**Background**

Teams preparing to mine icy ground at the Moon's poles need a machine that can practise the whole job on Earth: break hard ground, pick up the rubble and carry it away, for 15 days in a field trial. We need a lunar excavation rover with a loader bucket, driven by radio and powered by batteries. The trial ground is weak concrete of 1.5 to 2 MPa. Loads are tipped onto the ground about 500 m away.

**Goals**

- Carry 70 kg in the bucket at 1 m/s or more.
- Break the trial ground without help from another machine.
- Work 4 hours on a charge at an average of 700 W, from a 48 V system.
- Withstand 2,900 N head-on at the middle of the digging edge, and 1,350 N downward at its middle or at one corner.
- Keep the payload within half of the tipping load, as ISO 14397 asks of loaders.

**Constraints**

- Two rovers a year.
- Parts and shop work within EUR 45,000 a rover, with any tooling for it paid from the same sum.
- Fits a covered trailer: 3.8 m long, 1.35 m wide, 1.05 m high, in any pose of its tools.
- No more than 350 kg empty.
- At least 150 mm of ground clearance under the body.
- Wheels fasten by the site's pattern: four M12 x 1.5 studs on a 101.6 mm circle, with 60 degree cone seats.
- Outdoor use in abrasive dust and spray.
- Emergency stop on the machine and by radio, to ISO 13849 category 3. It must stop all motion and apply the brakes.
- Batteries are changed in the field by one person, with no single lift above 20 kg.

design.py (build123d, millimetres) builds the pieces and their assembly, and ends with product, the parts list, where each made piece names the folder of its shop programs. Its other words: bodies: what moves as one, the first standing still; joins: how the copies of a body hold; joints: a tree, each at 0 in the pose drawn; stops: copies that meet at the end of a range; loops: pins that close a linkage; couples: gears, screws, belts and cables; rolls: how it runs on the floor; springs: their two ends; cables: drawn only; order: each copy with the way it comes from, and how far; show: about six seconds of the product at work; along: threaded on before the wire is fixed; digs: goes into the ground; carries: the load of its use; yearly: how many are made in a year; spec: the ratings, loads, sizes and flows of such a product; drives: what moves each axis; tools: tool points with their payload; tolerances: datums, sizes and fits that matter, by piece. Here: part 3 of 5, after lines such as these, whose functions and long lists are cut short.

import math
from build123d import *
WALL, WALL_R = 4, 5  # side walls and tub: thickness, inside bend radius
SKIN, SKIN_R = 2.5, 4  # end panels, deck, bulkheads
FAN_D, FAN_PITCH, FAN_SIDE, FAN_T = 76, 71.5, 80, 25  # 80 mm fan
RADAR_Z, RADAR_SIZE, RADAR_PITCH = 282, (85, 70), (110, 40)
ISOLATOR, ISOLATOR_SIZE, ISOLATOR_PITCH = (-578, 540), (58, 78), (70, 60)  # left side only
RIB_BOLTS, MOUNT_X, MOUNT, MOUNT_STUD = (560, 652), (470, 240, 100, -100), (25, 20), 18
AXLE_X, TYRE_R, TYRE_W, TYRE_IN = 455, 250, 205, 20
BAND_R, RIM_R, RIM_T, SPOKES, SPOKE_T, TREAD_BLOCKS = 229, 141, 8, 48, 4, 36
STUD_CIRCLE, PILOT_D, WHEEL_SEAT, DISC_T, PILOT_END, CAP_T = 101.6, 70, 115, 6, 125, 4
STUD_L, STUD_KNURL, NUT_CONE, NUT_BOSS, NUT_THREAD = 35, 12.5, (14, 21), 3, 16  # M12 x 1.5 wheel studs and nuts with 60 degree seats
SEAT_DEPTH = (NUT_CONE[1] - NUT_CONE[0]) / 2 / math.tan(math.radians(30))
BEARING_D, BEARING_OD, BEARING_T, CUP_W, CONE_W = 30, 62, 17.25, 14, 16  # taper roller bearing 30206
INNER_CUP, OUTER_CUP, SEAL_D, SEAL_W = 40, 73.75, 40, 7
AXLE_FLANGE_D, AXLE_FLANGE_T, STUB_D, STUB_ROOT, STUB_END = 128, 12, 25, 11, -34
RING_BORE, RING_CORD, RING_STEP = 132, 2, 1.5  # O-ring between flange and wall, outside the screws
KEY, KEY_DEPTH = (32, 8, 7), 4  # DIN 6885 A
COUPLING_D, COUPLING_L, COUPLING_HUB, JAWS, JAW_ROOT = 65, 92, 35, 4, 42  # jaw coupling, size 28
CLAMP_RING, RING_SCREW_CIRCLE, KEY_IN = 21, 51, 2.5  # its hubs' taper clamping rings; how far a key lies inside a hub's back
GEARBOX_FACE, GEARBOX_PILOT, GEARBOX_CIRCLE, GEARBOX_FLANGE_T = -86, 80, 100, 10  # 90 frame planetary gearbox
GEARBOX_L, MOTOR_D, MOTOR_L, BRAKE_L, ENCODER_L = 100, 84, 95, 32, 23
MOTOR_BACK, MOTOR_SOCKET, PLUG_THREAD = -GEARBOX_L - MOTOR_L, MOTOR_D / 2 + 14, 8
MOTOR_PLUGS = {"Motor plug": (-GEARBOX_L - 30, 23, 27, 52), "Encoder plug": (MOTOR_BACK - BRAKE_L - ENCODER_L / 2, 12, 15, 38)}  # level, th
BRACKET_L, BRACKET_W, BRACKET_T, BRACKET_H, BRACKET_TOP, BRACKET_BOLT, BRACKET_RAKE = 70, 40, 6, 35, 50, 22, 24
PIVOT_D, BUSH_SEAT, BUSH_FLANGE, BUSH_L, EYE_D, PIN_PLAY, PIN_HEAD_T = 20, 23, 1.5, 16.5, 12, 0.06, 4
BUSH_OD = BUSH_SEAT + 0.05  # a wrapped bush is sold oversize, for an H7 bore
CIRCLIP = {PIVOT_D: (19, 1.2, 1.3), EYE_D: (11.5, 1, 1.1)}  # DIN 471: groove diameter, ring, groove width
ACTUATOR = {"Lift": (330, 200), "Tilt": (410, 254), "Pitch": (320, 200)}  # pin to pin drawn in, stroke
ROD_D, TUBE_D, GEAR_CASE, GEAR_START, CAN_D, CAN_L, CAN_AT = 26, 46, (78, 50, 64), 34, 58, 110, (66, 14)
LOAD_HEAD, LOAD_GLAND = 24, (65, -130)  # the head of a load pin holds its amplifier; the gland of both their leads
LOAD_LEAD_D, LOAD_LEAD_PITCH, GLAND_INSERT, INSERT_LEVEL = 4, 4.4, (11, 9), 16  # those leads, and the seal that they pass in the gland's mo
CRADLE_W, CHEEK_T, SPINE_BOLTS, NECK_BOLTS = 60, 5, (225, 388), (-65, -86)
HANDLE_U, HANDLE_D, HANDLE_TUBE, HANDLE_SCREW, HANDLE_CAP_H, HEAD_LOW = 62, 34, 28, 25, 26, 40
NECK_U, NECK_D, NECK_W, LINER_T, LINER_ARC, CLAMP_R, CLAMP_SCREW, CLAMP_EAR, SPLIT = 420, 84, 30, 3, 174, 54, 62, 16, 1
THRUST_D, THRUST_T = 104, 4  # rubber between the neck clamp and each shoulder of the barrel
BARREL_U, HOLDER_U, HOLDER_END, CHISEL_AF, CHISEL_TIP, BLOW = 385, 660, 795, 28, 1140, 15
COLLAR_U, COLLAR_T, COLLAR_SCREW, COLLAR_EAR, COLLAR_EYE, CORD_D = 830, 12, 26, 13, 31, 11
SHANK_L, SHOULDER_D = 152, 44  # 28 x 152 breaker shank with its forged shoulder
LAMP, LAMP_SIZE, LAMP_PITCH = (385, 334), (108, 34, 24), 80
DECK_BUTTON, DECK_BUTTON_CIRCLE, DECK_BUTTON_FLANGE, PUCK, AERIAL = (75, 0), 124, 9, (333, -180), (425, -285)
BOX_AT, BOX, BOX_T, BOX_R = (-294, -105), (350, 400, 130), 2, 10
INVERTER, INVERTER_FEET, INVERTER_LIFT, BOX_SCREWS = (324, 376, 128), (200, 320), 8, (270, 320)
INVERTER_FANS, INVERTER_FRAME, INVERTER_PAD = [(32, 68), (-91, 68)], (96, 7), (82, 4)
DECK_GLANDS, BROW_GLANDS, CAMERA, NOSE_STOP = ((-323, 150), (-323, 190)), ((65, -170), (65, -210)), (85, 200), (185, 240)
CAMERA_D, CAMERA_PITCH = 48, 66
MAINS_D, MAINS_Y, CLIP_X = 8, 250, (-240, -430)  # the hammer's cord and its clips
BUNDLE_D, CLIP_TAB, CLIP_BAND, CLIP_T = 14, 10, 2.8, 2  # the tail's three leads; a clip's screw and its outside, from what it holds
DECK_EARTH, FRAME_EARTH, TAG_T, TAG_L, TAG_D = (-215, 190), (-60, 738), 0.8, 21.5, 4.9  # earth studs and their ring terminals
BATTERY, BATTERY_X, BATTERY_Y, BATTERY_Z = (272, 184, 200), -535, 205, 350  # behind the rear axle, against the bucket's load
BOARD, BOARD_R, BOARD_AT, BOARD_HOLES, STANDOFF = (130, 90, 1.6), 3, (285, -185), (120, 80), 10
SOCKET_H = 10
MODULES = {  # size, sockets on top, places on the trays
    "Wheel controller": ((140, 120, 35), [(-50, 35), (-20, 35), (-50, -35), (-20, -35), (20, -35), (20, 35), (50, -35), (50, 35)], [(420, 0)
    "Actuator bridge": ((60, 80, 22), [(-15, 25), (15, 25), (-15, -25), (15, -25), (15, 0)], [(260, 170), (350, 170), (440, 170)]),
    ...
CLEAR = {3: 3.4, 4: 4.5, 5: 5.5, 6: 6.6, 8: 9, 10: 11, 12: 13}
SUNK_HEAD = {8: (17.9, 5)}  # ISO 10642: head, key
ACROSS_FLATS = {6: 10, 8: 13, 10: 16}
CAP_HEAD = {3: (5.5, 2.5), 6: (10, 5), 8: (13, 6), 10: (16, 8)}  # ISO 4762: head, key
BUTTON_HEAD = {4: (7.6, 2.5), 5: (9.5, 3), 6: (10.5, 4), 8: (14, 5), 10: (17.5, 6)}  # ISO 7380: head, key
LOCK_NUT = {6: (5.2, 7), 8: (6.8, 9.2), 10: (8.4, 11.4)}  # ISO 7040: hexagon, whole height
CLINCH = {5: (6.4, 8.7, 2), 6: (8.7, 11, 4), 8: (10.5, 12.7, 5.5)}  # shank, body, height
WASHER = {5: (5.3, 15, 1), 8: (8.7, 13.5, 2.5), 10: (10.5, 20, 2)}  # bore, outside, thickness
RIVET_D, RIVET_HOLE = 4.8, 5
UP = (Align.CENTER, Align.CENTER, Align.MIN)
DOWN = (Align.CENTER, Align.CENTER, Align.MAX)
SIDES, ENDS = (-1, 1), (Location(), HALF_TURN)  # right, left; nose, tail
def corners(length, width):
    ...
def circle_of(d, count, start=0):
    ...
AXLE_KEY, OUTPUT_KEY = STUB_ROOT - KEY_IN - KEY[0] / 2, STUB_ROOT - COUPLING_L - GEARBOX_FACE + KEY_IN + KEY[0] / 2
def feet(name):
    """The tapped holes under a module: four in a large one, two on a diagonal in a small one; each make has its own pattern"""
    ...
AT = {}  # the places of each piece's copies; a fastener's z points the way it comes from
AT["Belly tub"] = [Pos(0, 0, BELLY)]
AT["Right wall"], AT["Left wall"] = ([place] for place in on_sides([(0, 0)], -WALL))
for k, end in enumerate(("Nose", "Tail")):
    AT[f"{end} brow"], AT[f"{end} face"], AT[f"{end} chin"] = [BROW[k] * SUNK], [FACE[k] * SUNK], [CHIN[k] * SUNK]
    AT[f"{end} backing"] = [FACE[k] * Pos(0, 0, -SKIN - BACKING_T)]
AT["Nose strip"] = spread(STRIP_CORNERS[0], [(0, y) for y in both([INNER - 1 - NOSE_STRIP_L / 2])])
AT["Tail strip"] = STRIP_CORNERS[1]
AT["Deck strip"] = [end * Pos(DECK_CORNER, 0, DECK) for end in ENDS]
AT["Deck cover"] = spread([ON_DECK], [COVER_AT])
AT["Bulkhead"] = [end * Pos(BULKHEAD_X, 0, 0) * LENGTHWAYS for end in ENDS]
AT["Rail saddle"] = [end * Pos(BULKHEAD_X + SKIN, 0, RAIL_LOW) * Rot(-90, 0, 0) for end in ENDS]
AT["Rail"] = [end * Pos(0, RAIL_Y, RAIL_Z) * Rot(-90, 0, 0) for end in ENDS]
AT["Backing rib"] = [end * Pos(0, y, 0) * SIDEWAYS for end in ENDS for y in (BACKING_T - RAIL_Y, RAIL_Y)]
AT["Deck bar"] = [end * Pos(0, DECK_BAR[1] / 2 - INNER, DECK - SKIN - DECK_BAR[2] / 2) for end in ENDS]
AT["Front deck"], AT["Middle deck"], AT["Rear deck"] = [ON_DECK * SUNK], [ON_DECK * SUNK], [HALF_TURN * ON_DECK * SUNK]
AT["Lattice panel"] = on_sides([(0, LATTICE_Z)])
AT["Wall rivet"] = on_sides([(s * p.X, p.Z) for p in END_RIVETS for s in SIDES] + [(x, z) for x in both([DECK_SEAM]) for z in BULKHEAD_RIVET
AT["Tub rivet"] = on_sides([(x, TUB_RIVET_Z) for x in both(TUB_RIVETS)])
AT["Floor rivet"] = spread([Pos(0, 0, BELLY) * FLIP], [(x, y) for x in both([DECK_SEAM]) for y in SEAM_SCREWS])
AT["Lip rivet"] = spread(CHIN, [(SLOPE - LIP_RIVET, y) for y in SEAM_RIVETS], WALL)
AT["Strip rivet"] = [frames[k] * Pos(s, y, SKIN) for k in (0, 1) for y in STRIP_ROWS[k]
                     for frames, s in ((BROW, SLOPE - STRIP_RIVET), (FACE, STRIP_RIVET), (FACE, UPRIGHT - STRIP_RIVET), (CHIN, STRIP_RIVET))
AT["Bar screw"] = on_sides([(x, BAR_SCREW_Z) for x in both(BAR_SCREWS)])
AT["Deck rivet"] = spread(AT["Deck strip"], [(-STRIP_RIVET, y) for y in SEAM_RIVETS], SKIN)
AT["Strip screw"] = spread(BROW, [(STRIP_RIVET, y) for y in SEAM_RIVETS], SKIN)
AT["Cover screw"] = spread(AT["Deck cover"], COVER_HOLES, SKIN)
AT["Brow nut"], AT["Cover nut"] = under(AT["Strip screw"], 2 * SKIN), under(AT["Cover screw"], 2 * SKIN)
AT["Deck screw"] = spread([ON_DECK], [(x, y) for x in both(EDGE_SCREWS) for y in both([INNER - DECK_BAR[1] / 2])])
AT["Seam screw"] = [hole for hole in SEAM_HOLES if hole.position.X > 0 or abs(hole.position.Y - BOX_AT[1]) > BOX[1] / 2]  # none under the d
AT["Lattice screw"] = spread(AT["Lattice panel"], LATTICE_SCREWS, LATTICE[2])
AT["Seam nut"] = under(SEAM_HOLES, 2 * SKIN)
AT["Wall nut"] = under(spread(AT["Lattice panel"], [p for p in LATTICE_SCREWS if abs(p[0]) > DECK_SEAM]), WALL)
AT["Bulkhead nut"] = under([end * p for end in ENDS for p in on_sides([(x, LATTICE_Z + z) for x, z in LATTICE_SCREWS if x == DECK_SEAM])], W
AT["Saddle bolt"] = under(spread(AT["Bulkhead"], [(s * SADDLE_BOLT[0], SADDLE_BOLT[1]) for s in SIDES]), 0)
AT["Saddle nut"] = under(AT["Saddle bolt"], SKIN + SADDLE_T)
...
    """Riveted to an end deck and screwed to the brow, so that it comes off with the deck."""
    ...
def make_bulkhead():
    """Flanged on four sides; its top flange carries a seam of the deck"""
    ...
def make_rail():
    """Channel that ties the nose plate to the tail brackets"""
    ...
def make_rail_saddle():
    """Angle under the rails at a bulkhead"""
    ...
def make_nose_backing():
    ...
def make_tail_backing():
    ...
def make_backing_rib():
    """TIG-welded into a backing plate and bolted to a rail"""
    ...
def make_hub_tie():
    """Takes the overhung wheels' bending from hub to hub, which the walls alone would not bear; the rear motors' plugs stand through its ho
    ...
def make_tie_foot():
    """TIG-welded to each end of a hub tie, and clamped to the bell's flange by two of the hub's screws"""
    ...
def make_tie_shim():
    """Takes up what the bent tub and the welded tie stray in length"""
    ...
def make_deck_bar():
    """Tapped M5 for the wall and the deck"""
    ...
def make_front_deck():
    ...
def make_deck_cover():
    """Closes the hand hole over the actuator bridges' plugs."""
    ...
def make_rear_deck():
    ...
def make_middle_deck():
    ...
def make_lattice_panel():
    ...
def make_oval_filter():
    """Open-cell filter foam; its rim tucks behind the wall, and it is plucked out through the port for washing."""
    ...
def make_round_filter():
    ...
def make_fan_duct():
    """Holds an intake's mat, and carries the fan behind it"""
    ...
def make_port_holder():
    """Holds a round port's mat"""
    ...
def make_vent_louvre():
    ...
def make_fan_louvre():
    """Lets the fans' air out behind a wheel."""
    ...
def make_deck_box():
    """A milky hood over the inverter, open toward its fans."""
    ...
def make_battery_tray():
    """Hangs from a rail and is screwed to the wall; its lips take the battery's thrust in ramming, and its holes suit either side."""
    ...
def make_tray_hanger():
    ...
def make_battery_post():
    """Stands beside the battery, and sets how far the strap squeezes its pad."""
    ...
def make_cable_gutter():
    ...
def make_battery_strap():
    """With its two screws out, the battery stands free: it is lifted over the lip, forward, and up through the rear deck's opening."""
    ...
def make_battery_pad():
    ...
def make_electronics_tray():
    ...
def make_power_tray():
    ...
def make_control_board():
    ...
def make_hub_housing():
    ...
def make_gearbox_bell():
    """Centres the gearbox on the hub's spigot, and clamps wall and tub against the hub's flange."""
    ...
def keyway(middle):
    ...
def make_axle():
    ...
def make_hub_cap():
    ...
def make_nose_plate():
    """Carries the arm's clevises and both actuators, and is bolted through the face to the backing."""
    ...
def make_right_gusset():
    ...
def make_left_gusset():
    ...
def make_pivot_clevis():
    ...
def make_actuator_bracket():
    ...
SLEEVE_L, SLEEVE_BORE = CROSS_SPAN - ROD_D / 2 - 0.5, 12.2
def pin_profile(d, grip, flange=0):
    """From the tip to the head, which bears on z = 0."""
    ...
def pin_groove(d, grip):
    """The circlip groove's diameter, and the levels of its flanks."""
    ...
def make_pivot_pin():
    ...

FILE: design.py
SPACER_D, SPACER_L = 20, (CRADLE_W - ROD_D) / 2 - 0.5


def make_cradle_spacer():
    with BuildPart() as spacer:
        rod(SPACER_D, 0, SPACER_L)
        bore(SLEEVE_BORE, 0, SPACER_L)
    return spacer.part


def make_chisel_collar():
    """One of two halves round the chisel's hexagon; the lanyard in its eye and each blow press it onto the forged shoulder."""
    x = COLLAR_SCREW + 7
    rim = [(x, SPLIT), (x, COLLAR_EAR, 2), (18, COLLAR_EAR, 2), (16, COLLAR_EYE + 16, 14)]
    with BuildPart() as collar:
        plate(rim + [(-p[0], *p[1:]) for p in rim[::-1]], COLLAR_T)
        hexagon(CHISEL_AF, 0, COLLAR_T, mode=Mode.SUBTRACT)
        bore(CORD_D + 1, 0, COLLAR_T, at=[(0, COLLAR_EYE)])
        bore(CLEAR[6], -COLLAR_EAR, 0, Plane.XZ, [(s * COLLAR_SCREW, COLLAR_T / 2) for s in SIDES])
    return collar.part


# ---------------------------------------------------------------- bought: airless wheel

TYRE_MID, TYRE_OUT = TYRE_IN + TYRE_W / 2, TYRE_IN + TYRE_W


def make_tyre():
    """The tread band: six ribs, cut into staggered blocks."""
    ribs, groove, deep = 6, 4, 6
    pitch = TYRE_W / ribs
    with BuildPart() as tyre:
        with BuildSketch(Plane.XZ) as section:
            with Locations((BAND_R + 4, TYRE_MID)):
                Rectangle(TYRE_R - BAND_R - 4, TYRE_W, align=(Align.MIN, Align.CENTER))
            chamfer(section.vertices().group_by(Axis.X)[-1], 5)
            with Locations((TYRE_R, TYRE_MID)):
                with GridLocations(0, pitch, 1, ribs - 1):
                    Rectangle(2 * deep, groove, mode=Mode.SUBTRACT)
        revolve(axis=Axis.Z)
        cuts = [Rot(0, 0, 360 * (k + rib / 2) / TREAD_BLOCKS) * Pos(TYRE_R, 0, TYRE_IN + (rib + 0.5) * pitch) * Rot(18 * SIDES[rib % 2], 0, 0)
                for rib in range(ribs) for k in range(TREAD_BLOCKS)]
        with Locations(*cuts):
            Box(2 * deep - 1, groove, pitch + 4, mode=Mode.SUBTRACT)
    return tyre.part


def make_wheel_spokes():
    """Polyurethane blades, leaning together in pairs, between an inner and an outer ring; they are the only springs, and are drawn unloaded"""
    with BuildPart() as spokes:
        with BuildSketch(Plane.XY.offset(TYRE_IN + 3)):
            Circle(BAND_R + 4)
            Circle(BAND_R, mode=Mode.SUBTRACT)
            Circle(RIM_R + 4)
            Circle(RIM_R, mode=Mode.SUBTRACT)
            with Locations(*[Rot(0, 0, 360 * k / SPOKES) * Pos((BAND_R + RIM_R + 4) / 2, 0) * Rot(0, 0, 3 * SIDES[k % 2]) for k in range(SPOKES)]):
                Rectangle(BAND_R - RIM_R, SPOKE_T)
        extrude(amount=TYRE_W - 6)
    return spokes.part


def make_wheel_centre():
    """A deep dish with five pocketed lugs in its rim; its back and the nuts' cone seats are bare of paint."""
    rim, inside, face, lip = 2 * RIM_R, 2 * (RIM_R - RIM_T), WHEEL_SEAT + DISC_T, TYRE_OUT - 2
    with BuildPart() as centre:
        turned([(PILOT_D + 0.2, WHEEL_SEAT), (160, WHEEL_SEAT), (184, face + 12), (222, face + 16), (rim - 8, face + 36), (rim - 8, TYRE_IN + 3), (rim, TYRE_IN + 3),
                (rim, lip), (inside, lip), (inside - 4, face + 42), (218, face + 22), (180, face + 18), (156, face), (PILOT_D + 0.2, face)])
        for k in range(5):
            level = Plane.XY.rotated((0, 0, 12 + 72 * k))
            plate([(135, -36), (135, 36), (110, 22, 4), (110, -22, 4)], lip - face - 24, plane=level.offset(face + 20))
            plate([(131, -26), (131, 26), (118, 19), (118, -19)], 30, 2, level.offset(lip - 30), Mode.SUBTRACT)
        studs = circle_of(STUD_CIRCLE, 4)
        rod(NUT_CONE[1] + 8, face, face + NUT_BOSS, at=studs)
        bore(NUT_CONE[0], WHEEL_SEAT, face + NUT_BOSS, at=studs)
        with Locations(*[(*at, face + NUT_BOSS) for at in studs]):
            Cone(NUT_CONE[0] / 2, NUT_CONE[1] / 2, SEAT_DEPTH, align=DOWN, mode=Mode.SUBTRACT)
    return centre.part


# ---------------------------------------------------------------- bought: wheel drive


def make_bearing_cup():
    with BuildPart() as cup:
        turned([(49.6, 0), (BEARING_OD - 2, 0), (BEARING_OD, 1), (BEARING_OD, CUP_W), (56.6, CUP_W)])
    return cup.part


def make_bearing_cone():
    """The inner ring with the envelope of its rollers, which really orbit at less than half its speed"""
    low = BEARING_T - CONE_W
    with BuildPart() as cone:
        turned([(BEARING_D, low), (39, low), (39, 4), (51, 3), (56, 13), (44, 15), (44, BEARING_T), (BEARING_D + 2, BEARING_T), (BEARING_D, BEARING_T - 1)])
    return cone.part

def make_shaft_seal():
    with BuildPart() as seal:
        turned([(SEAL_D, 0.3), (43, 0), (BEARING_OD - 1.5, 0), (BEARING_OD, 0.7), (BEARING_OD, SEAL_W - 0.7), (BEARING_OD - 1.5, SEAL_W), (56, SEAL_W), (56, 2), (44, 2),
                (45.5, 4.6), (44.2, 6.6), (43.2, 6.6), (SEAL_D, 5), (43, 1.4), (SEAL_D, 0.7)])
    return seal.part


def make_hub_o_ring():
    with BuildPart() as ring:
        Torus((RING_BORE + RING_CORD) / 2, RING_CORD / 2)
    return ring.part


def make_axle_locknut():
    with BuildPart() as nut:
        turned([(BEARING_D, 0), (40, 0), (45, 2), (45, 9), (BEARING_D, 9)])
        with PolarLocations(22.5, 4):
            Box(4, 5, 20, mode=Mode.SUBTRACT)
    return nut.part


def make_key():
    with BuildPart() as key:
        with BuildSketch():
            SlotOverall(*KEY[:2])
        extrude(amount=KEY[2])
    return key.part


JAW_GAP, JAW_ARC = COUPLING_L - 2 * COUPLING_HUB, 90 / JAWS


def make_coupling():
    """Half a jaw coupling. Eight screws between the jaws draw a ring onto its tapered hub, which grips the shaft with half as much again as the peak torque;
    the key only clocks it. Hub, ring and screws are one solid"""
    screws = [at for turn in (30, 60) for at in circle_of(RING_SCREW_CIRCLE, JAWS, JAW_ARC + turn)]
    with BuildPart() as coupling:
        rod(COUPLING_D, 0, COUPLING_HUB)
        seat(STUB_D, COUPLING_HUB)
        groove(COUPLING_D - 5, (CLAMP_RING, CLAMP_RING + 2))
        bore(9.5, COUPLING_HUB - 6, COUPLING_HUB, at=screws)
        rod(8.5, COUPLING_HUB - 6, COUPLING_HUB - 1, at=screws)
        for at in screws:
            hexagon(4, COUPLING_HUB - 4, COUPLING_HUB, Plane(origin=(*at, 0)), Mode.SUBTRACT)
        Box(STUB_D / 2 + 3.3, KEY[1], COUPLING_HUB, align=(Align.MIN, Align.CENTER, Align.MIN), mode=Mode.SUBTRACT)
        sectors(JAW_ROOT, COUPLING_D - 1, COUPLING_HUB, COUPLING_HUB + JAW_GAP - 3, JAWS, JAW_ARC, JAW_ARC)
    return coupling.part


def make_coupling_spider():
    """Lets axle and gearbox shaft run 0.15 out of line, each in its own bearings."""
    half, ring = (JAW_GAP - 0.5) / 2, JAW_ROOT - 1
    with BuildPart() as spider:
        rod(ring, -half, half)
        sectors(ring - 2, COUPLING_D - 1, -half, half, 2 * JAWS, JAW_ARC)
        bore(STUB_D + 8, -half, half)
    return spider.part


def make_gearbox_case():
    with BuildPart() as case:
        slab(90, 90, -GEARBOX_FLANGE_T, 9)
        turned([(0, 4.5), (GEARBOX_PILOT - 1, 4.5), (GEARBOX_PILOT - 0.03, 4), (GEARBOX_PILOT - 0.03, -22), (MOTOR_D, -24), (MOTOR_D, -78), (76, -80), (76, -90),
                (MOTOR_D, -92), (MOTOR_D, -GEARBOX_L), (0, -GEARBOX_L)])
        turned([(0, 4.5), (35.1, 4.5), (35.1, -28), (66, -28), (66, -76), (19.1, -76), (19.1, -GEARBOX_L), (0, -GEARBOX_L)], Mode.SUBTRACT)
        bore(CLEAR[6], -GEARBOX_FLANGE_T, 0, at=circle_of(GEARBOX_CIRCLE, 4, 45))
    return case.part


def make_gearbox_output():
    """The keyed shaft with the last of the gearbox's planet carriers"""
    with BuildPart() as shaft:
        turned([(0, 50), (STUB_D - 2, 50), (STUB_D, 49), (STUB_D, 5), (35, 5), (35, -28.1), (62, -28.1), (62, -40), (0, -40)])
        rod(22, -75.9, -40, at=circle_of(42, 3))
        keyway(OUTPUT_KEY)
    return shaft.part


def motor_socket(name):
    level, thread, _, _ = MOTOR_PLUGS[name]
    rod(thread, -MOTOR_SOCKET, -30, Plane.XZ, [(0, level)])


def make_plug(name):
    """A straight keyed plug; its ring screws onto the socket, and is one solid with it"""
    _, thread, d, length = MOTOR_PLUGS[name]
    with BuildPart() as body:
        turned([(0, 0), (thread, 0), (thread, -PLUG_THREAD), (d, -PLUG_THREAD), (d, 0.3 * length), (d - 2, 0.3 * length), (d - 2, 0.8 * length), (0.6 * d, length), (0, length)])
    return body.part


def make_motor_stator():
    with BuildPart() as stator:
        rod(MOTOR_D, MOTOR_BACK, -GEARBOX_L)
        with Locations((0, 0, -GEARBOX_L - MOTOR_L / 2)):
            with PolarLocations(MOTOR_D / 2, 12, 15):
                Box(5, 6, MOTOR_L - 20, mode=Mode.SUBTRACT)
        motor_socket("Motor plug")
        bore(47, MOTOR_BACK + 14, -GEARBOX_L - 14)
        bore(19.1, MOTOR_BACK, -GEARBOX_L)
    return stator.part


def make_motor_rotor():
    """From the sun gear through the magnets and the brake into the encoder."""
    with BuildPart() as rotor:
        rod(19, MOTOR_BACK - BRAKE_L - 10, -41)
        rod(46, MOTOR_BACK + 14.1, -GEARBOX_L - 14.1)
    return rotor.part


def make_motor_brake():
    with BuildPart() as brake:
        rod(MOTOR_D - 4, MOTOR_BACK - BRAKE_L, MOTOR_BACK)
        bore(19.1, MOTOR_BACK - BRAKE_L, MOTOR_BACK)
    return brake.part


def make_motor_encoder():
    top = MOTOR_BACK - BRAKE_L
    with BuildPart() as encoder:
        rod(MOTOR_D - 12, top - ENCODER_L, top)
        motor_socket("Encoder plug")
        bore(19.1, top - 11, top)
    return encoder.part


# ---------------------------------------------------------------- bought: linear actuators, along x from the rear pin

GEAR_END = GEAR_START + GEAR_CASE[0]
COLLAR_END, CAP_L, ROD_TAIL = GEAR_END + 28, 28, 55
EYE_ROOM = {"Lift": 17, "Tilt": 22, "Pitch": 17}  # from the cap to the drawn-in eye; the tilt actuator's cap clears the ears of the bucket's bracket


def make_actuator_housing():
    """The worm gear's case, with the rear eye and the tube's collar."""
    length, width, height = GEAR_CASE
    with BuildPart() as housing:
        with Locations((GEAR_START + length / 2, 0, 0)):
            Box(length, width, height)
        chamfer(housing.edges().filter_by(Axis.X), 5)
        plate([(-13, -13, 12), (GEAR_START, -15), (GEAR_START, 15), (-13, 13, 12)], ROD_D + 1, plane=Plane.XZ.offset(-(ROD_D + 1) / 2))
        rod(TUBE_D + 10, GEAR_END, COLLAR_END, Plane.YZ)
        rod(CAN_D + 2, 6 - width / 2, -width / 2 - 10, Plane.XZ, [CAN_AT])
        rod(9, 0, width / 2 + 2, Plane.XZ, [(CAN_AT[0] + step, CAN_AT[1]) for step in (-18, 0, 18)])
        bore(EYE_D, -width, width, Plane.XZ)
        bore(ROD_D + 0.2, ROD_TAIL - 1, COLLAR_END, Plane.YZ)
    return housing.part


CAN_END = GEAR_CASE[1] / 2 + CAN_L


def make_actuator_motor():
    with BuildPart() as motor:
        rod(CAN_D, -CAN_END, -GEAR_CASE[1] / 2 - 10, Plane.XZ, [CAN_AT])
        fillet(motor.edges().sort_by(Axis.Y)[-1], 6)
        rod(16, -CAN_END - 6, -CAN_END, Plane.XZ, [CAN_AT])
        rod(CAN_D + 2, 20 - CAN_END, 24 - CAN_END, Plane.XZ, [CAN_AT])
    return motor.part


def make_actuator_tube(name):
    end = ACTUATOR[name][0] - EYE_ROOM[name] - CAP_L
    with BuildPart() as tube:
        rod(TUBE_D, COLLAR_END, end, Plane.YZ)
        bore(ROD_D + 0.2, COLLAR_END, end, Plane.YZ)
    return tube.part


def make_actuator_cap(name):
    """Holds the rod's guide and wiper."""
    end = ACTUATOR[name][0] - EYE_ROOM[name]
    with BuildPart() as cap:
        rod(TUBE_D + 5, end - CAP_L, end, Plane.YZ)
        chamfer(cap.edges().sort_by(Axis.X)[-1], 3)
        bore(ROD_D + 0.2, end - CAP_L, end, Plane.YZ)
    return cap.part


def make_actuator_rod(name):
    closed = ACTUATOR[name][0]
    with BuildPart() as ram:
        rod(ROD_D, ROD_TAIL, closed + 13, Plane.YZ)
        chamfer(ram.edges().sort_by(Axis.X)[-1], 4)
        bore(EYE_D, -ROD_D, ROD_D, Plane.XZ, [(closed, 0)])
    return ram.part


# ---------------------------------------------------------------- bought: demolition hammer, along x from the pitch pivot

HAMMER_ROWS = [(120, -22, 50, 50, 18), (135, -38, 62, 60, 22), (172, -68, 68, 66, 26), (340, -68, 68, 66, 26), (BARREL_U, -56, 56, 58, 28)]  # u, low, high, half width, radius
HANDLE_HUB, HANDLE_HUB_D, CORD_GUARD, CORD_GUARD_END = (132, 52), 72, (172, -8), 112
COVER_WELLS, CASE_SCREWS = [(227, 38), (330, 32), (300, -35)], corners(76, 76)  # sunk screws of a side cover; of the crank case


def make_hammer_housing():
    """The motor's case, with its side covers, vents, screws and the handle's two sprung hubs."""
    with BuildPart() as housing:
        for u, low, high, half, radius in HAMMER_ROWS:
            with BuildSketch(Plane.YZ.offset(u)):
                with Locations((0, (low + high) / 2)):
                    RectangleRounded(2 * half, high - low, radius)
        loft(ruled=True)
        for s in SIDES:
            for level, grow in ((56, 0), (72, 0), (80, -9)):
                with BuildSketch(Plane.XZ.offset(s * level)):
                    with Locations((275, 0)):
                        RectangleRounded(240 + 2 * grow, 100 + 2 * grow, 36 + grow)
            loft(ruled=True)
            plate([(200, -26), (350, -26), (350, 14), (200, 14)], s * 4, 12, Plane.XZ.offset(s * 77), Mode.SUBTRACT)
            with Locations(*[(275, -s * 77, v) for v in range(-21, 10, 6)]):
                Box(126, 3, 2.5)
            with Locations((250, -s * 80, 28)):
                with GridLocations(46, 0, 3, 1):
                    with Locations((0, 0, -5), (0, 0, 5)):
                        Box(38, 10, 4, mode=Mode.SUBTRACT)
            rod(13, s * 60, s * 83, Plane.XZ, [(366, 22), (366, -22), (186, 26)])
            bore(11, s * 74, s * 90, Plane.XZ, COVER_WELLS)
            rod(7, s * 74, s * 76, Plane.XZ, COVER_WELLS)
            rod(HANDLE_HUB_D, s * 44, s * 90, Plane.XZ, [HANDLE_HUB])
            bore(22, s * 84, s * 90, Plane.XZ, [HANDLE_HUB])
            rod(9, s * 90, s * 92, Plane.XZ, [(HANDLE_HUB[0] + a, HANDLE_HUB[1] + b) for a, b in circle_of(52, 3, 60)])
        rod(20, 70, CORD_GUARD_END, Plane.XZ, [CORD_GUARD])
    return housing.part


def make_hammer_handle():
    """Its soft grip is cut away under the clamp, which holds the bare steel tube. With the neck held along the axis it cannot swing on its hubs"""
    with BuildPart() as handle:
        rod(HANDLE_D, -130, 130, Plane.XZ, [(HANDLE_U, 0)])
        fillet(handle.edges().filter_by(GeomType.CIRCLE), 6)
        bore(HANDLE_D, -CRADLE_W / 2 - 1, CRADLE_W / 2 + 1, Plane.XZ, [(HANDLE_U, 0)])
        rod(HANDLE_TUBE, -CRADLE_W, CRADLE_W, Plane.XZ, [(HANDLE_U, 0)])
        for s in SIDES:
            with BuildSketch(Plane.XZ.offset(s * 66)):
                SlotCenterPoint(((HANDLE_U + HANDLE_HUB[0]) / 2, HANDLE_HUB[1] / 2), HANDLE_HUB, HANDLE_D + 6)
                with Locations(HANDLE_HUB):
                    Circle(HANDLE_HUB_D / 2, mode=Mode.SUBTRACT)
            extrude(amount=s * 20)
    return handle.part


def make_hammer_barrel():
    """Crank case, neck and the fluted barrel in which the striker flies."""
    start = NECK_U + NECK_W + THRUST_T
    with BuildPart() as barrel:
        for u, side, radius in ((BARREL_U, 108, 26), (NECK_U - 18, 104, 30), (NECK_U - THRUST_T, 100, 30)):
            with BuildSketch(Plane.YZ.offset(u)):
                RectangleRounded(side, side, radius)
        loft(ruled=True)
        bore(16, NECK_U - 16, NECK_U, Plane.YZ, CASE_SCREWS)
        rod(11, NECK_U - 16, NECK_U - 9, Plane.YZ, CASE_SCREWS)
        rod(NECK_D, NECK_U - THRUST_T, start, Plane.YZ)
        for u, side, radius in ((start, 94, 40), (HOLDER_U, 80, 26)):
            with BuildSketch(Plane.YZ.offset(u)):
                RectangleRounded(side, side, radius)
        loft(ruled=True)
        with Locations(*[Rot(turn, 0, 0) * Pos(560, y, 44) * Rot(0, 2, 0) for turn in (0, 90, 180, 270) for y in (-12, 12)]):
            Box(160, 9, 10, mode=Mode.SUBTRACT)
    return barrel.part


def make_hammer_tool_holder():
    """The hexagon socket, its two buffer springs and the retainer's lever."""
    with BuildPart() as holder:
        rod(78, HOLDER_U, HOLDER_U + 12, Plane.YZ)
        rod(52, HOLDER_U, HOLDER_END, Plane.YZ)
        springs = [(s * 25, 25) for s in SIDES]
        rod(11, HOLDER_U, HOLDER_U + 66, Plane.YZ, springs)
        for coil in range(5):
            rod(17, HOLDER_U + 15 + 9 * coil, HOLDER_U + 20 + 9 * coil, Plane.YZ, springs)
        plate([(790, -18), (790, -60, 14), (700, -72, 5), (696, -86, 4), (676, -84, 4), (680, -54, 8), (750, -42, 8), (752, -18)], 24, plane=Plane.XZ.offset(-12))
        hexagon(CHISEL_AF + 0.2, HOLDER_U + 5, HOLDER_END, Plane.YZ, Mode.SUBTRACT)
    return holder.part


def make_chisel():
    """A 28 mm hexagon moil point with a forged shoulder."""
    shoulder = HOLDER_U + 5 + SHANK_L
    with BuildPart() as chisel:
        for u, flats in ((HOLDER_U + 5, CHISEL_AF), (CHISEL_TIP - 70, CHISEL_AF), (CHISEL_TIP, 3)):
            with BuildSketch(Plane.YZ.offset(u)):
                RegularPolygon(flats / 2, 6, major_radius=False)
        loft(ruled=True)
        rod(SHOULDER_D, shoulder, COLLAR_U, Plane.YZ)
        fillet(chisel.edges().filter_by(GeomType.CIRCLE), 2)
    return chisel.part


LANYARDS = {  # u, y, v and radius along each
    "Upper": [(76, 51, 15, 4), (82, 40, 46, 7), (104, 14, 74, 12), (140, 0, 90, 19), (390, 0, 90, 19), (470, 0, 76, 19), (660, 0, 63, 19), (750, 0, 54, 18), (790, 0, 42, 10)],
    "Lower": [(77, -52, -14, 4), (100, -54, -44, 7), (130, -60, -70, 13), (175, -64, -88, 19), (450, -65, -80, 19), (640, -58, -54, 19), (750, -44, -32, 18), (800, -24, -31, 9)],
}


def lanyard(name, side):
    """Elastic cord in a ruffled webbing sleeve: looped round the handle, knotted through the chisel's collar."""
    path, ruffle = LANYARDS[name], 11
    rows = list(path[:3])
    for a, b in zip(path[2:], path[3:]):
        count = 2 * round((b[0] - a[0]) / ruffle / 2)
        for k in range(1, count + 1):
            u, y, v, r = (p + (q - p) * k / count for p, q in zip(a, b))
            rows.append((u, y, v, r * (0.74 if k % 2 else 1)))
    knot = COLLAR_U + COLLAR_T
    rows += [(u, 0, side * COLLAR_EYE, CORD_D / 2) for u in (COLLAR_U - 4, knot)]
    with BuildPart() as cord:
        for u, y, v, r in rows:
            with BuildSketch(Plane.YZ.offset(u)):
                with Locations((y, v)):
                    Circle(r)
        loft(ruled=True)
        rod(20, knot, knot + 14, Plane.YZ, [(0, side * COLLAR_EYE)])
        fillet(cord.edges().sort_by(Axis.X)[-1], 7)
        loop = -path[0][1]
        rod(HANDLE_D + 10, loop - 7, loop + 7, Plane.XZ, [(HANDLE_U, 0)])
        bore(HANDLE_D, loop - 20, loop + 20, Plane.XZ, [(HANDLE_U, 0)])
    return cord.part


def make_upper_lanyard():
    return lanyard("Upper", 1)


def make_lower_lanyard():
    return lanyard("Lower", -1)


# ---------------------------------------------------------------- bought: electrics

BATTERY_POSTS = [(108, 55), (108, -55), (108, 0)]  # plus, minus, CAN
TAPPED = 10  # depth of the threads in bought cases


def make_battery():
    with BuildPart() as battery:
        Box(*BATTERY, align=UP)
        fillet(battery.edges(), 6)
        rod(18, BATTERY[2], BATTERY[2] + SOCKET_H, at=BATTERY_POSTS)
        handle = [(50, 0), (50, 28, 6), (-50, 28, 6), (-50, 0), (-62, 0), (-62, 40, 14), (62, 40, 14), (62, 0)]
        plate(handle, 20, plane=Plane((-10, 0, BATTERY[2]), (0, 1, 0), (1, 0, 0)))
    return battery.part


def make_module(name):
    """A cased unit with keyed sockets on top and tapped feet; the large ones are finned"""
    (length, width, height), sockets, _ = MODULES[name]
    with BuildPart() as module:
        slab(length, width, height, 4)
        if length >= 100:
            with Locations((0, 0, 14)):
                with GridLocations(10, width, length // 10 - 2, 2):
                    Box(5, 12, height, align=UP, mode=Mode.SUBTRACT)
        with Locations(*[(x, y, height) for x, y in sockets]):
            Box(18, 16, SOCKET_H, align=UP)
        bore(4, 0, TAPPED, at=feet(name))
    return module.part


INVERTER_END = INVERTER[1] / 2
INVERTER_POSTS = [(x - BOX_AT[0], z) for (x, _), z in zip(DECK_GLANDS, (62, 94))] + [(130, 90), (105, 24)]  # plus, minus, mains outlet, earth


def make_inverter():
    """Stands on feet, clear of the deck's water and of the middle deck panel; every lead ends in a sealed plug."""
    frame, proud = INVERTER_FRAME
    with BuildPart() as inverter:
        slab(*INVERTER[:2], INVERTER[2] - INVERTER_LIFT, 5, (0, 0, INVERTER_LIFT))
        rod(24, 0, INVERTER_LIFT, at=[(x - 20, y) for x, y in corners(*INVERTER_FEET)])
        with BuildSketch(Plane.XZ.offset(-INVERTER_END)):
            with Locations(*INVERTER_FANS):
                RectangleRounded(frame, frame, 12)
            with Locations((136, 50)):
                RectangleRounded(30, 34, 3)  # the switch's boot
        extrude(amount=-proud)
        bore(INVERTER_PAD[0], -INVERTER_END - proud, -INVERTER_END - 1, Plane.XZ, INVERTER_FANS)
        rod(22, -INVERTER_END - SOCKET_H, -INVERTER_END, Plane.XZ, INVERTER_POSTS)
        bore(5, 0, TAPPED, at=[(x - 20, y) for x, y in corners(*INVERTER_FEET)])
        bore(5, INVERTER[2] - TAPPED - 2, INVERTER[2], at=corners(*BOX_SCREWS))
    return inverter.part


def make_inverter_filter():
    with BuildPart() as pad:
        rod(INVERTER_PAD[0], 0, INVERTER_PAD[1])
    return pad.part


def make_fan():
    """Draws through its mat and keeps the hull above the outside pressure. Frame and impeller are one solid"""
    with BuildPart() as fan:
        slab(FAN_SIDE, FAN_SIDE, -FAN_T, 4)
        bore(FAN_D, -FAN_T, 0)
        rod(35, -FAN_T, -2)
        with Locations((0, 0, -FAN_T)):
            with PolarLocations(28, 4, 45):
                Box(24, 4, 3, align=UP)
        with Locations((0, 0, -11)):
            with PolarLocations(26, 7):
                Box(20, 18, 1.5, rotation=(40, 0, 0))
        bore(4.3, -FAN_T, 0, at=corners(FAN_PITCH, FAN_PITCH))
    return fan.part


def make_load_pin():
    """The rear pin of a loader actuator, with strain gauges along and across; its flag stands on the nose plate and keeps it from turning"""
    shaft, half = pin_profile(EYE_D, BRACKET_W - 2)[:-1], EYE_D / 2 + 3
    with BuildPart() as gauged:
        turned([(0, shaft[0][1]), *shaft, (2 * half, LOAD_HEAD - 6), (10, LOAD_HEAD - 6), (10, LOAD_HEAD), (0, LOAD_HEAD)])
        groove(*pin_groove(EYE_D, BRACKET_W))
        plate([(-half, 0), (-half, 0.5 - BRACKET_H), (half, 0.5 - BRACKET_H), (half, 0)], 3)
    return gauged.part


def make_side_radar():
    with BuildPart() as radar:
        slab(RADAR_PITCH[0] + 14, RADAR_SIZE[1] + 10, -28, 5)
        slab(*RADAR_SIZE, WALL, 2)
        bore(4, -TAPPED, 0, at=corners(*RADAR_PITCH))
    return radar.part


def make_isolator_switch():
    """The battery's key switch, above the charging socket; the key is drawn fixed"""
    with BuildPart() as switch:
        slab(ISOLATOR_PITCH[0] + 14, ISOLATOR_SIZE[1] + 8, -45, 6)
        with BuildSketch():
            SlotOverall(*ISOLATOR_SIZE[::-1], rotation=90)
        extrude(amount=WALL + 1)
        rod(22, WALL, WALL + 8, at=[(0, 20), (0, -20)])
        slab(30, 7, 10, 3, (0, 20, WALL + 8))
        bore(4, -TAPPED, 0, at=corners(*ISOLATOR_PITCH))
    return switch.part


def make_camera():
    with BuildPart() as camera:
        slab(56, CAMERA_PITCH + 14, -30, 8)
        turned([(0, 0), (CAMERA_D, 0), (CAMERA_D, SKIN + 1), (34, SKIN + 1), (26, SKIN + 4), (12, SKIN + 6), (0, SKIN + 6)])
        bore(4, -TAPPED, 0, at=circle_of(CAMERA_PITCH, 2, 90))
    return camera.part


def make_stop_button_body():
    with BuildPart() as body:
        turned([(0, -13), (22, -13), (22, 0), (29.5, 0), (29.5, 10), (27.5, 11), (0, 11)])
    return body.part


def make_stop_button_head():
    with BuildPart() as head:
        rod(40, 20, 39)
        fillet(head.edges().sort_by(Axis.Z)[-1], 9)
        rod(18, 11, 20)
    return head.part


def make_stop_button_contacts():
    """The fixing ring with two normally closed contact blocks."""
    with BuildPart() as contacts:
        rod(29, 0, 11)
        slab(30, 38, 33, 2, (0, 0, 11))
        bore(22, 0, 11)
    return contacts.part


def make_deck_stop_button_base():
    with BuildPart() as base:
        turned([(0, -12), (21, -12), (21, 0), (140, 0), (140, DECK_BUTTON_FLANGE - 2), (136, DECK_BUTTON_FLANGE), (102, DECK_BUTTON_FLANGE), (100, 40), (0, 40)])
        bore(CLEAR[5], 0, DECK_BUTTON_FLANGE, at=circle_of(DECK_BUTTON_CIRCLE, 3, 60))
    return base.part


def make_deck_stop_button_head():
    with BuildPart() as head:
        rod(110, 40, 64)
        fillet(head.edges().sort_by(Axis.Z)[-1], 12)
    return head.part


def make_lamp():
    """A low amber flasher on its base; its lead leaves through the deck."""
    length, width, height = LAMP_SIZE
    with BuildPart() as lamp:
        slab(length - 6, width - 4, height, 13)
        fillet(lamp.edges().group_by(Axis.Z)[-1], 10)
        slab(length, width, 5, 8)
        rod(11, -8, 0)
        bore(4, 0, TAPPED, at=circle_of(LAMP_PITCH, 2))
    return lamp.part


def antenna(d, height, radius):
    with BuildPart() as dome:
        rod(d, 0, height)
        fillet(dome.edges().sort_by(Axis.Z)[-1], radius)
        rod(16, -12, 0)
    return dome.part


def make_satellite_antenna():
    return antenna(76, 16, 7)


def make_stub_antenna():
    return antenna(32, 46, 12)


# ---------------------------------------------------------------- bought: standard parts


def make_gland():
    """Drawn open; its seal closes on cables of 5 to 10 mm"""
    with BuildPart() as gland:
        turned([(10, -8), (16, -8), (16, 0), (15.2, 0), (15.2, 5.5), (21.2, 5.5), (21.2, 19), (15.2, 25), (10, 25)])
        hexagon(19, 0, 3.5)
        bore(10, -8, 25)
    return gland.part


def make_gland_insert():
    """A seal with a hole for each load pin's lead; the gland's cap squeezes it onto both"""
    d, length = GLAND_INSERT
    with BuildPart() as insert:
        turned([(0, 0), (d - 1.5, 0), (d, 1), (d, length), (0, length)])
        bore(LOAD_LEAD_D, 0, length, at=LOAD_LEADS)
    return insert.part


def make_gland_nut():
    with BuildPart() as nut:
        hexagon(19, 0, 2.8)
        bore(16, 0, 2.8)
    return nut.part


def make_rubber_mount():
    """Four of 5 N/mm tune a tray to 9 to 12 Hz, half the hammer's 22 blows a second. Its hollow is left out"""
    d, height = MOUNT
    with BuildPart() as mount:
        turned([(0, 0), (d, 0), (d, 2), (d - 2, height / 2), (d, height - 2), (d, height), (0, height)])
        rod(6, -MOUNT_STUD, height + MOUNT_STUD)
    return mount.part


def make_washer(d):
    hole, outside, t = WASHER[d]
    with BuildPart() as washer:
        rod(outside, 0, t)
        bore(hole, 0, t)
    return washer.part


def make_cord_clip(d):
    """A P-clip, with band and rubber lining as one solid"""
    half, reach = 7.5, d / 2 + CLIP_TAB
    loop = [(-reach, d / 2 + CLIP_BAND)]
    with BuildPart() as clip:
        plate([(-half, -reach), (half, -reach), (half, half, 6), (-half, half, 6)], CLIP_T)
        rod(d + 2 * CLIP_BAND, -half, half, Plane.YZ, loop)
        bore(d, -half, half, Plane.YZ, loop)
        bore(6.4, 0, CLIP_T)
    return clip.part


def make_earth_tag():
    with BuildPart() as tag:
        rod(12, 0, TAG_T)
        Box(TAG_L - 6, 3.4, TAG_T, align=(Align.MIN, Align.CENTER, Align.MIN))
        rod(TAG_D, 11, TAG_L, Plane.YZ, [(0, TAG_D / 2 + 0.1)])
        bore(6.4, 0, TAG_T)
    return tag.part


def make_standoff():
    with BuildPart() as standoff:
        hexagon(5.5, 0, STANDOFF, Plane.XY.rotated((0, 0, 30)))
        bore(3, 0, STANDOFF)
    return standoff.part


def make_bush():
    with BuildPart() as bush:
        low = BUSH_FLANGE - BUSH_L
        turned([(PIVOT_D, low), (BUSH_OD - 0.5, low), (BUSH_OD, low + 0.6), (BUSH_OD, 0), (30, 0), (30, BUSH_FLANGE), (PIVOT_D + 2, BUSH_FLANGE), (PIVOT_D, 0.5)])
    return bush.part


def make_circlip(d):
    root, t, _ = CIRCLIP[d]
    with BuildPart() as ring:
        rod(root + d / 5, 0, t, at=[(0, d / 40)])
        ears = [(s * 3.6, -root / 2 - 1.2) for s in SIDES]
        rod(4.4, 0, t, at=ears)
        bore(root, 0, t)
        bore(1.7, 0, t, at=ears)
        Box(3.2, d, 2 * t, align=(Align.CENTER, Align.MAX, Align.CENTER), mode=Mode.SUBTRACT)
    return ring.part


def make_rivet(grip):
    with BuildPart() as rivet:
        turned([(3, 2), (7, 1.6), (10, 0.7), (10, 0), (RIVET_D, 0), (RIVET_D, -grip), (7, -grip), (7, -grip - 2.5), (4.4, -grip - 6.2), (0, -grip - 6.2), (0, 0.6), (3, 0.6)])
    return rivet.part


def shank(d, length):
    return [(0, -length), (0.8 * d, -length), (d, 0.1 * d - length), (d, 0)]


def make_button_screw(d, length):
    head, key = BUTTON_HEAD[d]
    height = 0.55 * d
    with BuildPart() as screw:
        turned(shank(d, length) + [(head, 0), (head, 0.15 * height), (0.9 * head, 0.4 * height), (0.45 * head, height), (0, height)])
        hexagon(key, 0.4 * height, height, mode=Mode.SUBTRACT)
    return screw.part


def make_cap_screw(d, length):
    head, key = CAP_HEAD[d]
    with BuildPart() as screw:
        turned(shank(d, length) + [(head, 0), (head, 0.9 * d), (0.9 * head, d), (0, d)])
        hexagon(key, 0.45 * d, d, mode=Mode.SUBTRACT)
    return screw.part


def make_sunk_screw(d, length):
    head, key = SUNK_HEAD[d]
    with BuildPart() as screw:
        turned(shank(d, length)[:-1] + [(d, (d - head) / 2), (head, 0), (0, 0)])
        hexagon(key, -0.44 * d, 0, mode=Mode.SUBTRACT)
    return screw.part


def make_tapping_screw(d, length):
    with BuildPart() as screw:
        turned([(0, -length), (0.2 * d, -length), (d, 0.8 * d - length), (d, 0), (1.9 * d, 0), (1.9 * d, 0.48 * d), (1.27 * d, 0.83 * d), (0, 0.83 * d)])
        with Locations(Pos(0, 0, 0.83 * d), Pos(0, 0, 0.83 * d) * Rot(0, 0, 90)):
            Box(d, 0.2 * d, 0.9 * d, mode=Mode.SUBTRACT)
    return screw.part


def make_lock_nut(d):
    low, height = LOCK_NUT[d]
    with BuildPart() as nut:
        hexagon(ACROSS_FLATS[d], 0, low)
        turned([(0, low), (0.94 * ACROSS_FLATS[d], low), (0.8 * ACROSS_FLATS[d], height), (0, height)])
        bore(d, 0, height)
    return nut.part


def make_wheel_stud():
    """Its knurl bites into the axle's flange, and is drawn plain"""
    knurl = STUD_KNURL + 0.05
    with BuildPart() as stud:
        turned(shank(12, STUD_L)[:-1] + [(12, -9), (knurl, -8), (knurl, 0), (18, 0), (18, 3), (16, 4), (0, 4)])
    return stud.part


def make_wheel_nut():
    """Its cone takes the play out of the wheel's hole; 90 N m gives 25 kN, or 130 MPa on the seat."""
    small, large = NUT_CONE
    with BuildPart() as nut:
        rod(large - 1, 0, 22)
        fillet(nut.edges().sort_by(Axis.Z)[-1], 9)
        hexagon(large, 1, 12)
        turned([(0, -SEAT_DEPTH), (small, -SEAT_DEPTH), (large, 0), (large - 1, 1), (0, 1)])
        bore(12, -SEAT_DEPTH, NUT_THREAD)
    return nut.part


def make_clinch_nut(d):
    neck, body, height = CLINCH[d]
    with BuildPart() as nut:
        turned([(d, -0.9), (neck, -0.9), (neck, 0), (body, 0), (body, height), (d, height)])
    return nut.part

# ---------------------------------------------------------------- assembly


def placed(name, piece):
    return [place * piece for place in AT[name]]


if __name__ == "__main__":
    assembly = Compound(children=[
        AT["Belly tub"][0] * make_belly_tub(),  # Belly tub-1
        AT["Right wall"][0] * make_right_wall(),  # Right wall-1
        AT["Left wall"][0] * make_left_wall(),  # Left wall-1
        AT["Nose brow"][0] * make_nose_brow(),  # Nose brow-1
        AT["Nose face"][0] * make_nose_face(),  # Nose face-1
        AT["Nose chin"][0] * make_nose_chin(),  # Nose chin-1
        AT["Nose backing"][0] * make_nose_backing(),  # Nose backing-1
        AT["Tail brow"][0] * make_tail_brow(),  # Tail brow-1
        AT["Tail face"][0] * make_tail_face(),  # Tail face-1
        AT["Tail chin"][0] * make_tail_chin(),  # Tail chin-1
        AT["Tail backing"][0] * make_tail_backing(),  # Tail backing-1
        *placed("Nose strip", make_nose_strip()),  # Nose strip
        *placed("Tail strip", make_tail_strip()),  # Tail strip
        *placed("Bulkhead", make_bulkhead()),  # Bulkhead
        *placed("Rail saddle", make_rail_saddle()),  # Rail saddle
        *placed("Rail", make_rail()),  # Rail
        *placed("Backing rib", make_backing_rib()),  # Backing rib
        *placed("Deck bar", make_deck_bar()),  # Deck bar
        AT["Front deck"][0] * make_front_deck(),  # Front deck-1
        AT["Middle deck"][0] * make_middle_deck(),  # Middle deck-1
        *placed("Deck strip", make_deck_strip()),  # Deck strip
        AT["Deck cover"][0] * make_deck_cover(),  # Deck cover-1
        AT["Rear deck"][0] * make_rear_deck(),  # Rear deck-1
        *placed("Lattice panel", make_lattice_panel()),  # Lattice panel
        *placed("Wall rivet", make_rivet(WALL + SKIN)),  # Wall rivet
        *placed("Tub rivet", make_rivet(2 * WALL)),  # Tub rivet
        *placed("Floor rivet", make_rivet(WALL + SKIN)),  # Floor rivet
        *placed("Lip rivet", make_rivet(WALL + SKIN)),  # Lip rivet
        *placed("Strip rivet", make_rivet(2 * SKIN)),  # Strip rivet
        *placed("Deck rivet", make_rivet(2 * SKIN)),  # Deck rivet
        *placed("Bar screw", make_button_screw(5, 16)),  # Bar screw
        *placed("Deck screw", make_button_screw(5, 10)),  # Deck screw
        *placed("Seam screw", make_button_screw(5, 10)),  # Seam screw
        *placed("Strip screw", make_button_screw(5, 10)),  # Strip screw
        *placed("Cover screw", make_button_screw(5, 10)),  # Cover screw
        *placed("Lattice screw", make_button_screw(5, 16)),  # Lattice screw
        *placed("Seam nut", make_clinch_nut(5)),  # Seam nut
        *placed("Brow nut", make_clinch_nut(5)),  # Brow nut
        *placed("Cover nut", make_clinch_nut(5)),  # Cover nut
        *placed("Wall nut", make_clinch_nut(5)),  # Wall nut
        *placed("Bulkhead nut", make_clinch_nut(5)),  # Bulkhead nut
        *placed("Saddle bolt", make_button_screw(8, 20)),  # Saddle bolt
        *placed("Saddle nut", make_lock_nut(8)),  # Saddle nut
        *placed("Rail bolt", make_button_screw(8, 20)),  # Rail bolt
        *placed("Rail nut", make_lock_nut(8)),  # Rail nut
        *placed("Rib bolt", make_cap_screw(10, 25)),  # Rib bolt
        *placed("Rib nut", make_lock_nut(10)),  # Rib nut
        *placed("Oval filter", make_oval_filter()),  # Oval filter
        *placed("Round filter", make_round_filter()),  # Round filter
        *placed("Fan duct", make_fan_duct()),  # Fan duct
        *placed("Port holder", make_port_holder()),  # Port holder
        *placed("Port screw", make_tapping_screw(3.5, 13)),  # Port screw
        *placed("Vent louvre", make_vent_louvre()),  # Vent louvre
        *placed("Vent screw", make_tapping_screw(3.5, 13)),  # Vent screw
        *placed("Fan louvre", make_fan_louvre()),  # Fan louvre
        *placed("Louvre screw", make_tapping_screw(3.5, 13)),  # Louvre screw
        *placed("Fan", make_fan()),  # Fan
        *placed("Fan screw", make_tapping_screw(3.5, 35)),  # Fan screw
        *placed("Side radar", make_side_radar()),  # Side radar
        *placed("Radar screw", make_button_screw(4, 10)),  # Radar screw
        AT["Isolator switch"][0] * make_isolator_switch(),  # Isolator switch-1
        *placed("Isolator screw", make_button_screw(4, 10)),  # Isolator screw
        *placed("Camera", make_camera()),  # Camera
        *placed("Camera screw", make_button_screw(4, 10)),  # Camera screw
        AT["Stop button body"][0] * make_stop_button_body(),  # Stop button body-1
        AT["Stop button head"][0] * make_stop_button_head(),  # Stop button head-1
        AT["Stop button contacts"][0] * make_stop_button_contacts(),  # Stop button contacts-1
        *placed("Gland", make_gland()),  # Gland
        *placed("Gland nut", make_gland_nut()),  # Gland nut
        AT["Gland insert"][0] * make_gland_insert(),  # Gland insert-1
        *placed("Lamp", make_lamp()),  # Lamp
        *placed("Lamp screw", make_button_screw(4, 10)),  # Lamp screw
        AT["Deck stop button base"][0] * make_deck_stop_button_base(),  # Deck stop button base-1
        AT["Deck stop button head"][0] * make_deck_stop_button_head(),  # Deck stop button head-1
        *placed("Button screw", make_button_screw(5, 16)),  # Button screw
        *placed("Button nut", make_clinch_nut(5)),  # Button nut
        AT["Satellite antenna"][0] * make_satellite_antenna(),  # Satellite antenna-1
        AT["Stub antenna"][0] * make_stub_antenna(),  # Stub antenna-1
        *placed("Antenna nut", make_gland_nut()),  # Antenna nut
        AT["Inverter"][0] * make_inverter(),  # Inverter-1
        *placed("Inverter filter", make_inverter_filter()),  # Inverter filter
        *placed("Inverter screw", make_button_screw(5, 10)),  # Inverter screw
        AT["Deck box"][0] * make_deck_box(),  # Deck box-1
        *placed("Box washer", make_washer(5)),  # Box washer
        *placed("Box screw", make_button_screw(5, 12)),  # Box screw
        *placed("Cord clip", make_cord_clip(MAINS_D)),  # Cord clip
        *placed("Bundle clip", make_cord_clip(BUNDLE_D)),  # Bundle clip
        *placed("Clip screw", make_button_screw(6, 16)),  # Clip screw
        *placed("Clip nut", make_lock_nut(6)),  # Clip nut
        *placed("Earth tag", make_earth_tag()),  # Earth tag
        *placed("Earth stud", make_button_screw(6, 16)),  # Earth stud
        *placed("Earth nut", make_lock_nut(6)),  # Earth nut
        *placed("Cable gutter", make_cable_gutter()),  # Cable gutter
        *placed("Gutter rivet", make_rivet(WALL + SKIN)),  # Gutter rivet
        *placed("Battery tray", make_battery_tray()),  # Battery tray
        *placed("Tray wall screw", make_button_screw(5, 12)),  # Tray wall screw
        *placed("Tray clinch nut", make_clinch_nut(5)),  # Tray clinch nut
        *placed("Battery", make_battery()),  # Battery
        *placed("Battery pad", make_battery_pad()),  # Battery pad
        *placed("Battery strap", make_battery_strap()),  # Battery strap
        *placed("Strap screw", make_button_screw(6, 16)),  # Strap screw
        *placed("Battery post", make_battery_post()),  # Battery post
        *placed("Tray hanger", make_tray_hanger()),  # Tray hanger
        *placed("Hanger screw", make_button_screw(6, 16)),  # Hanger screw
        *placed("Battery tray screw", make_button_screw(6, 16)),  # Battery tray screw
        *placed("Rubber mount", make_rubber_mount()),  # Rubber mount
        *placed("Mount nut", make_lock_nut(6)),  # Mount nut
        *placed("Tray nut", make_lock_nut(6)),  # Tray nut
        AT["Electronics tray"][0] * make_electronics_tray(),  # Electronics tray-1
        AT["Power tray"][0] * make_power_tray(),  # Power tray-1
        *placed("Wheel controller", make_module("Wheel controller")),  # Wheel controller
        *placed("Actuator bridge", make_module("Actuator bridge")),  # Actuator bridge
        AT["Computer"][0] * make_module("Computer"),  # Computer-1
        AT["Stop receiver"][0] * make_module("Stop receiver"),  # Stop receiver-1
        AT["Inertial unit"][0] * make_module("Inertial unit"),  # Inertial unit-1
        AT["Main fuse"][0] * make_module("Main fuse"),  # Main fuse-1
        *placed("Logic fuse", make_module("Logic fuse")),  # Logic fuse
        AT["Energy meter"][0] * make_module("Energy meter"),  # Energy meter-1
        *placed("Contactor", make_module("Contactor")),  # Contactor
        AT["Safety relay"][0] * make_module("Safety relay"),  # Safety relay-1
        AT["Fuse block"][0] * make_module("Fuse block"),  # Fuse block-1
        AT["Actuator converter"][0] * make_module("Actuator converter"),  # Actuator converter-1
        AT["Actuator fuse block"][0] * make_module("Actuator fuse block"),  # Actuator fuse block-1
        AT["Logic converter"][0] * make_module("Logic converter"),  # Logic converter-1
        *placed("Module screw", make_button_screw(4, 10)),  # Module screw
        AT["Control board"][0] * make_control_board(),  # Control board-1
        *placed("Standoff", make_standoff()),  # Standoff
        *placed("Standoff screw", make_cap_screw(3, 6)),  # Standoff screw
        *placed("Board screw", make_cap_screw(3, 6)),  # Board screw
        *placed("Hub housing", make_hub_housing()),  # Hub housing
        *placed("Gearbox bell", make_gearbox_bell()),  # Gearbox bell
        *placed("Bell screw", make_button_screw(5, 16)),  # Bell screw
        *placed("Hub screw", make_cap_screw(8, 35)),  # Hub screw
        *placed("Tie screw", make_cap_screw(8, 50)),  # Tie screw
        *placed("Tie nut", make_clinch_nut(8)),  # Tie nut
        *placed("Tie shim", make_tie_shim()),  # Tie shim
        *placed("Hub tie", make_hub_tie()),  # Hub tie
        *placed("Tie foot", make_tie_foot()),  # Tie foot
        *placed("Bearing cup", make_bearing_cup()),  # Bearing cup
        *placed("Bearing cone", make_bearing_cone()),  # Bearing cone
        *placed("Shaft seal", make_shaft_seal()),  # Shaft seal
        *placed("Hub O-ring", make_hub_o_ring()),  # Hub O-ring
        *placed("Axle locknut", make_axle_locknut()),  # Axle locknut
        *placed("Axle", make_axle()),  # Axle
        *placed("Tyre", make_tyre()),  # Tyre
        *placed("Wheel spokes", make_wheel_spokes()),  # Wheel spokes
        *placed("Wheel centre", make_wheel_centre()),  # Wheel centre
        *placed("Wheel stud", make_wheel_stud()),  # Wheel stud
        *placed("Wheel nut", make_wheel_nut()),  # Wheel nut
        *placed("Hub cap", make_hub_cap()),  # Hub cap
        *placed("Hub cap screw", make_button_screw(8, 16)),  # Hub cap screw
        *placed("Axle key", make_key()),  # Axle key
        *placed("Gearbox key", make_key()),  # Gearbox key
        *placed("Coupling", make_coupling()),  # Coupling
        *placed("Coupling spider", make_coupling_spider()),  # Coupling spider
        *placed("Gearbox case", make_gearbox_case()),  # Gearbox case
        *placed("Motor stator", make_motor_stator()),  # Motor stator
        *placed("Motor brake", make_motor_brake()),  # Motor brake
        *placed("Motor encoder", make_motor_encoder()),  # Motor encoder
        *placed("Gearbox output", make_gearbox_output()),  # Gearbox output
        *placed("Motor rotor", make_motor_rotor()),  # Motor rotor
        *placed("Gearbox screw", make_cap_screw(6, 20)),  # Gearbox screw
        *placed("Motor plug", make_plug("Motor plug")),  # Motor plug
        *placed("Encoder plug", make_plug("Encoder plug")),  # Encoder plug
        AT["Nose plate"][0] * make_nose_plate(),  # Nose plate-1
        *placed("Plate bolt", make_button_screw(10, 40)),  # Plate bolt
        *placed("Plate nut", make_lock_nut(10)),  # Plate nut
        AT["Right gusset"][0] * make_right_gusset(),  # Right gusset-1
        AT["Left gusset"][0] * make_left_gusset(),  # Left gusset-1
        *placed("Gusset screw", make_button_screw(6, 25)),  # Gusset screw
        *placed("Gusset clinch nut", make_clinch_nut(6)),  # Gusset clinch nut
        *placed("Gusset bolt", make_button_screw(6, 25)),  # Gusset bolt
        *placed("Gusset nut", make_lock_nut(6)),  # Gusset nut
        *placed("Pivot clevis", make_pivot_clevis()),  # Pivot clevis
        *placed("Actuator bracket", make_actuator_bracket()),  # Actuator bracket
        *placed("Clevis screw", make_button_screw(10, 20)),  # Clevis screw
        *placed("Bracket screw", make_button_screw(8, 20)),  # Bracket screw
        *placed("Pivot pin", make_pivot_pin()),  # Pivot pin
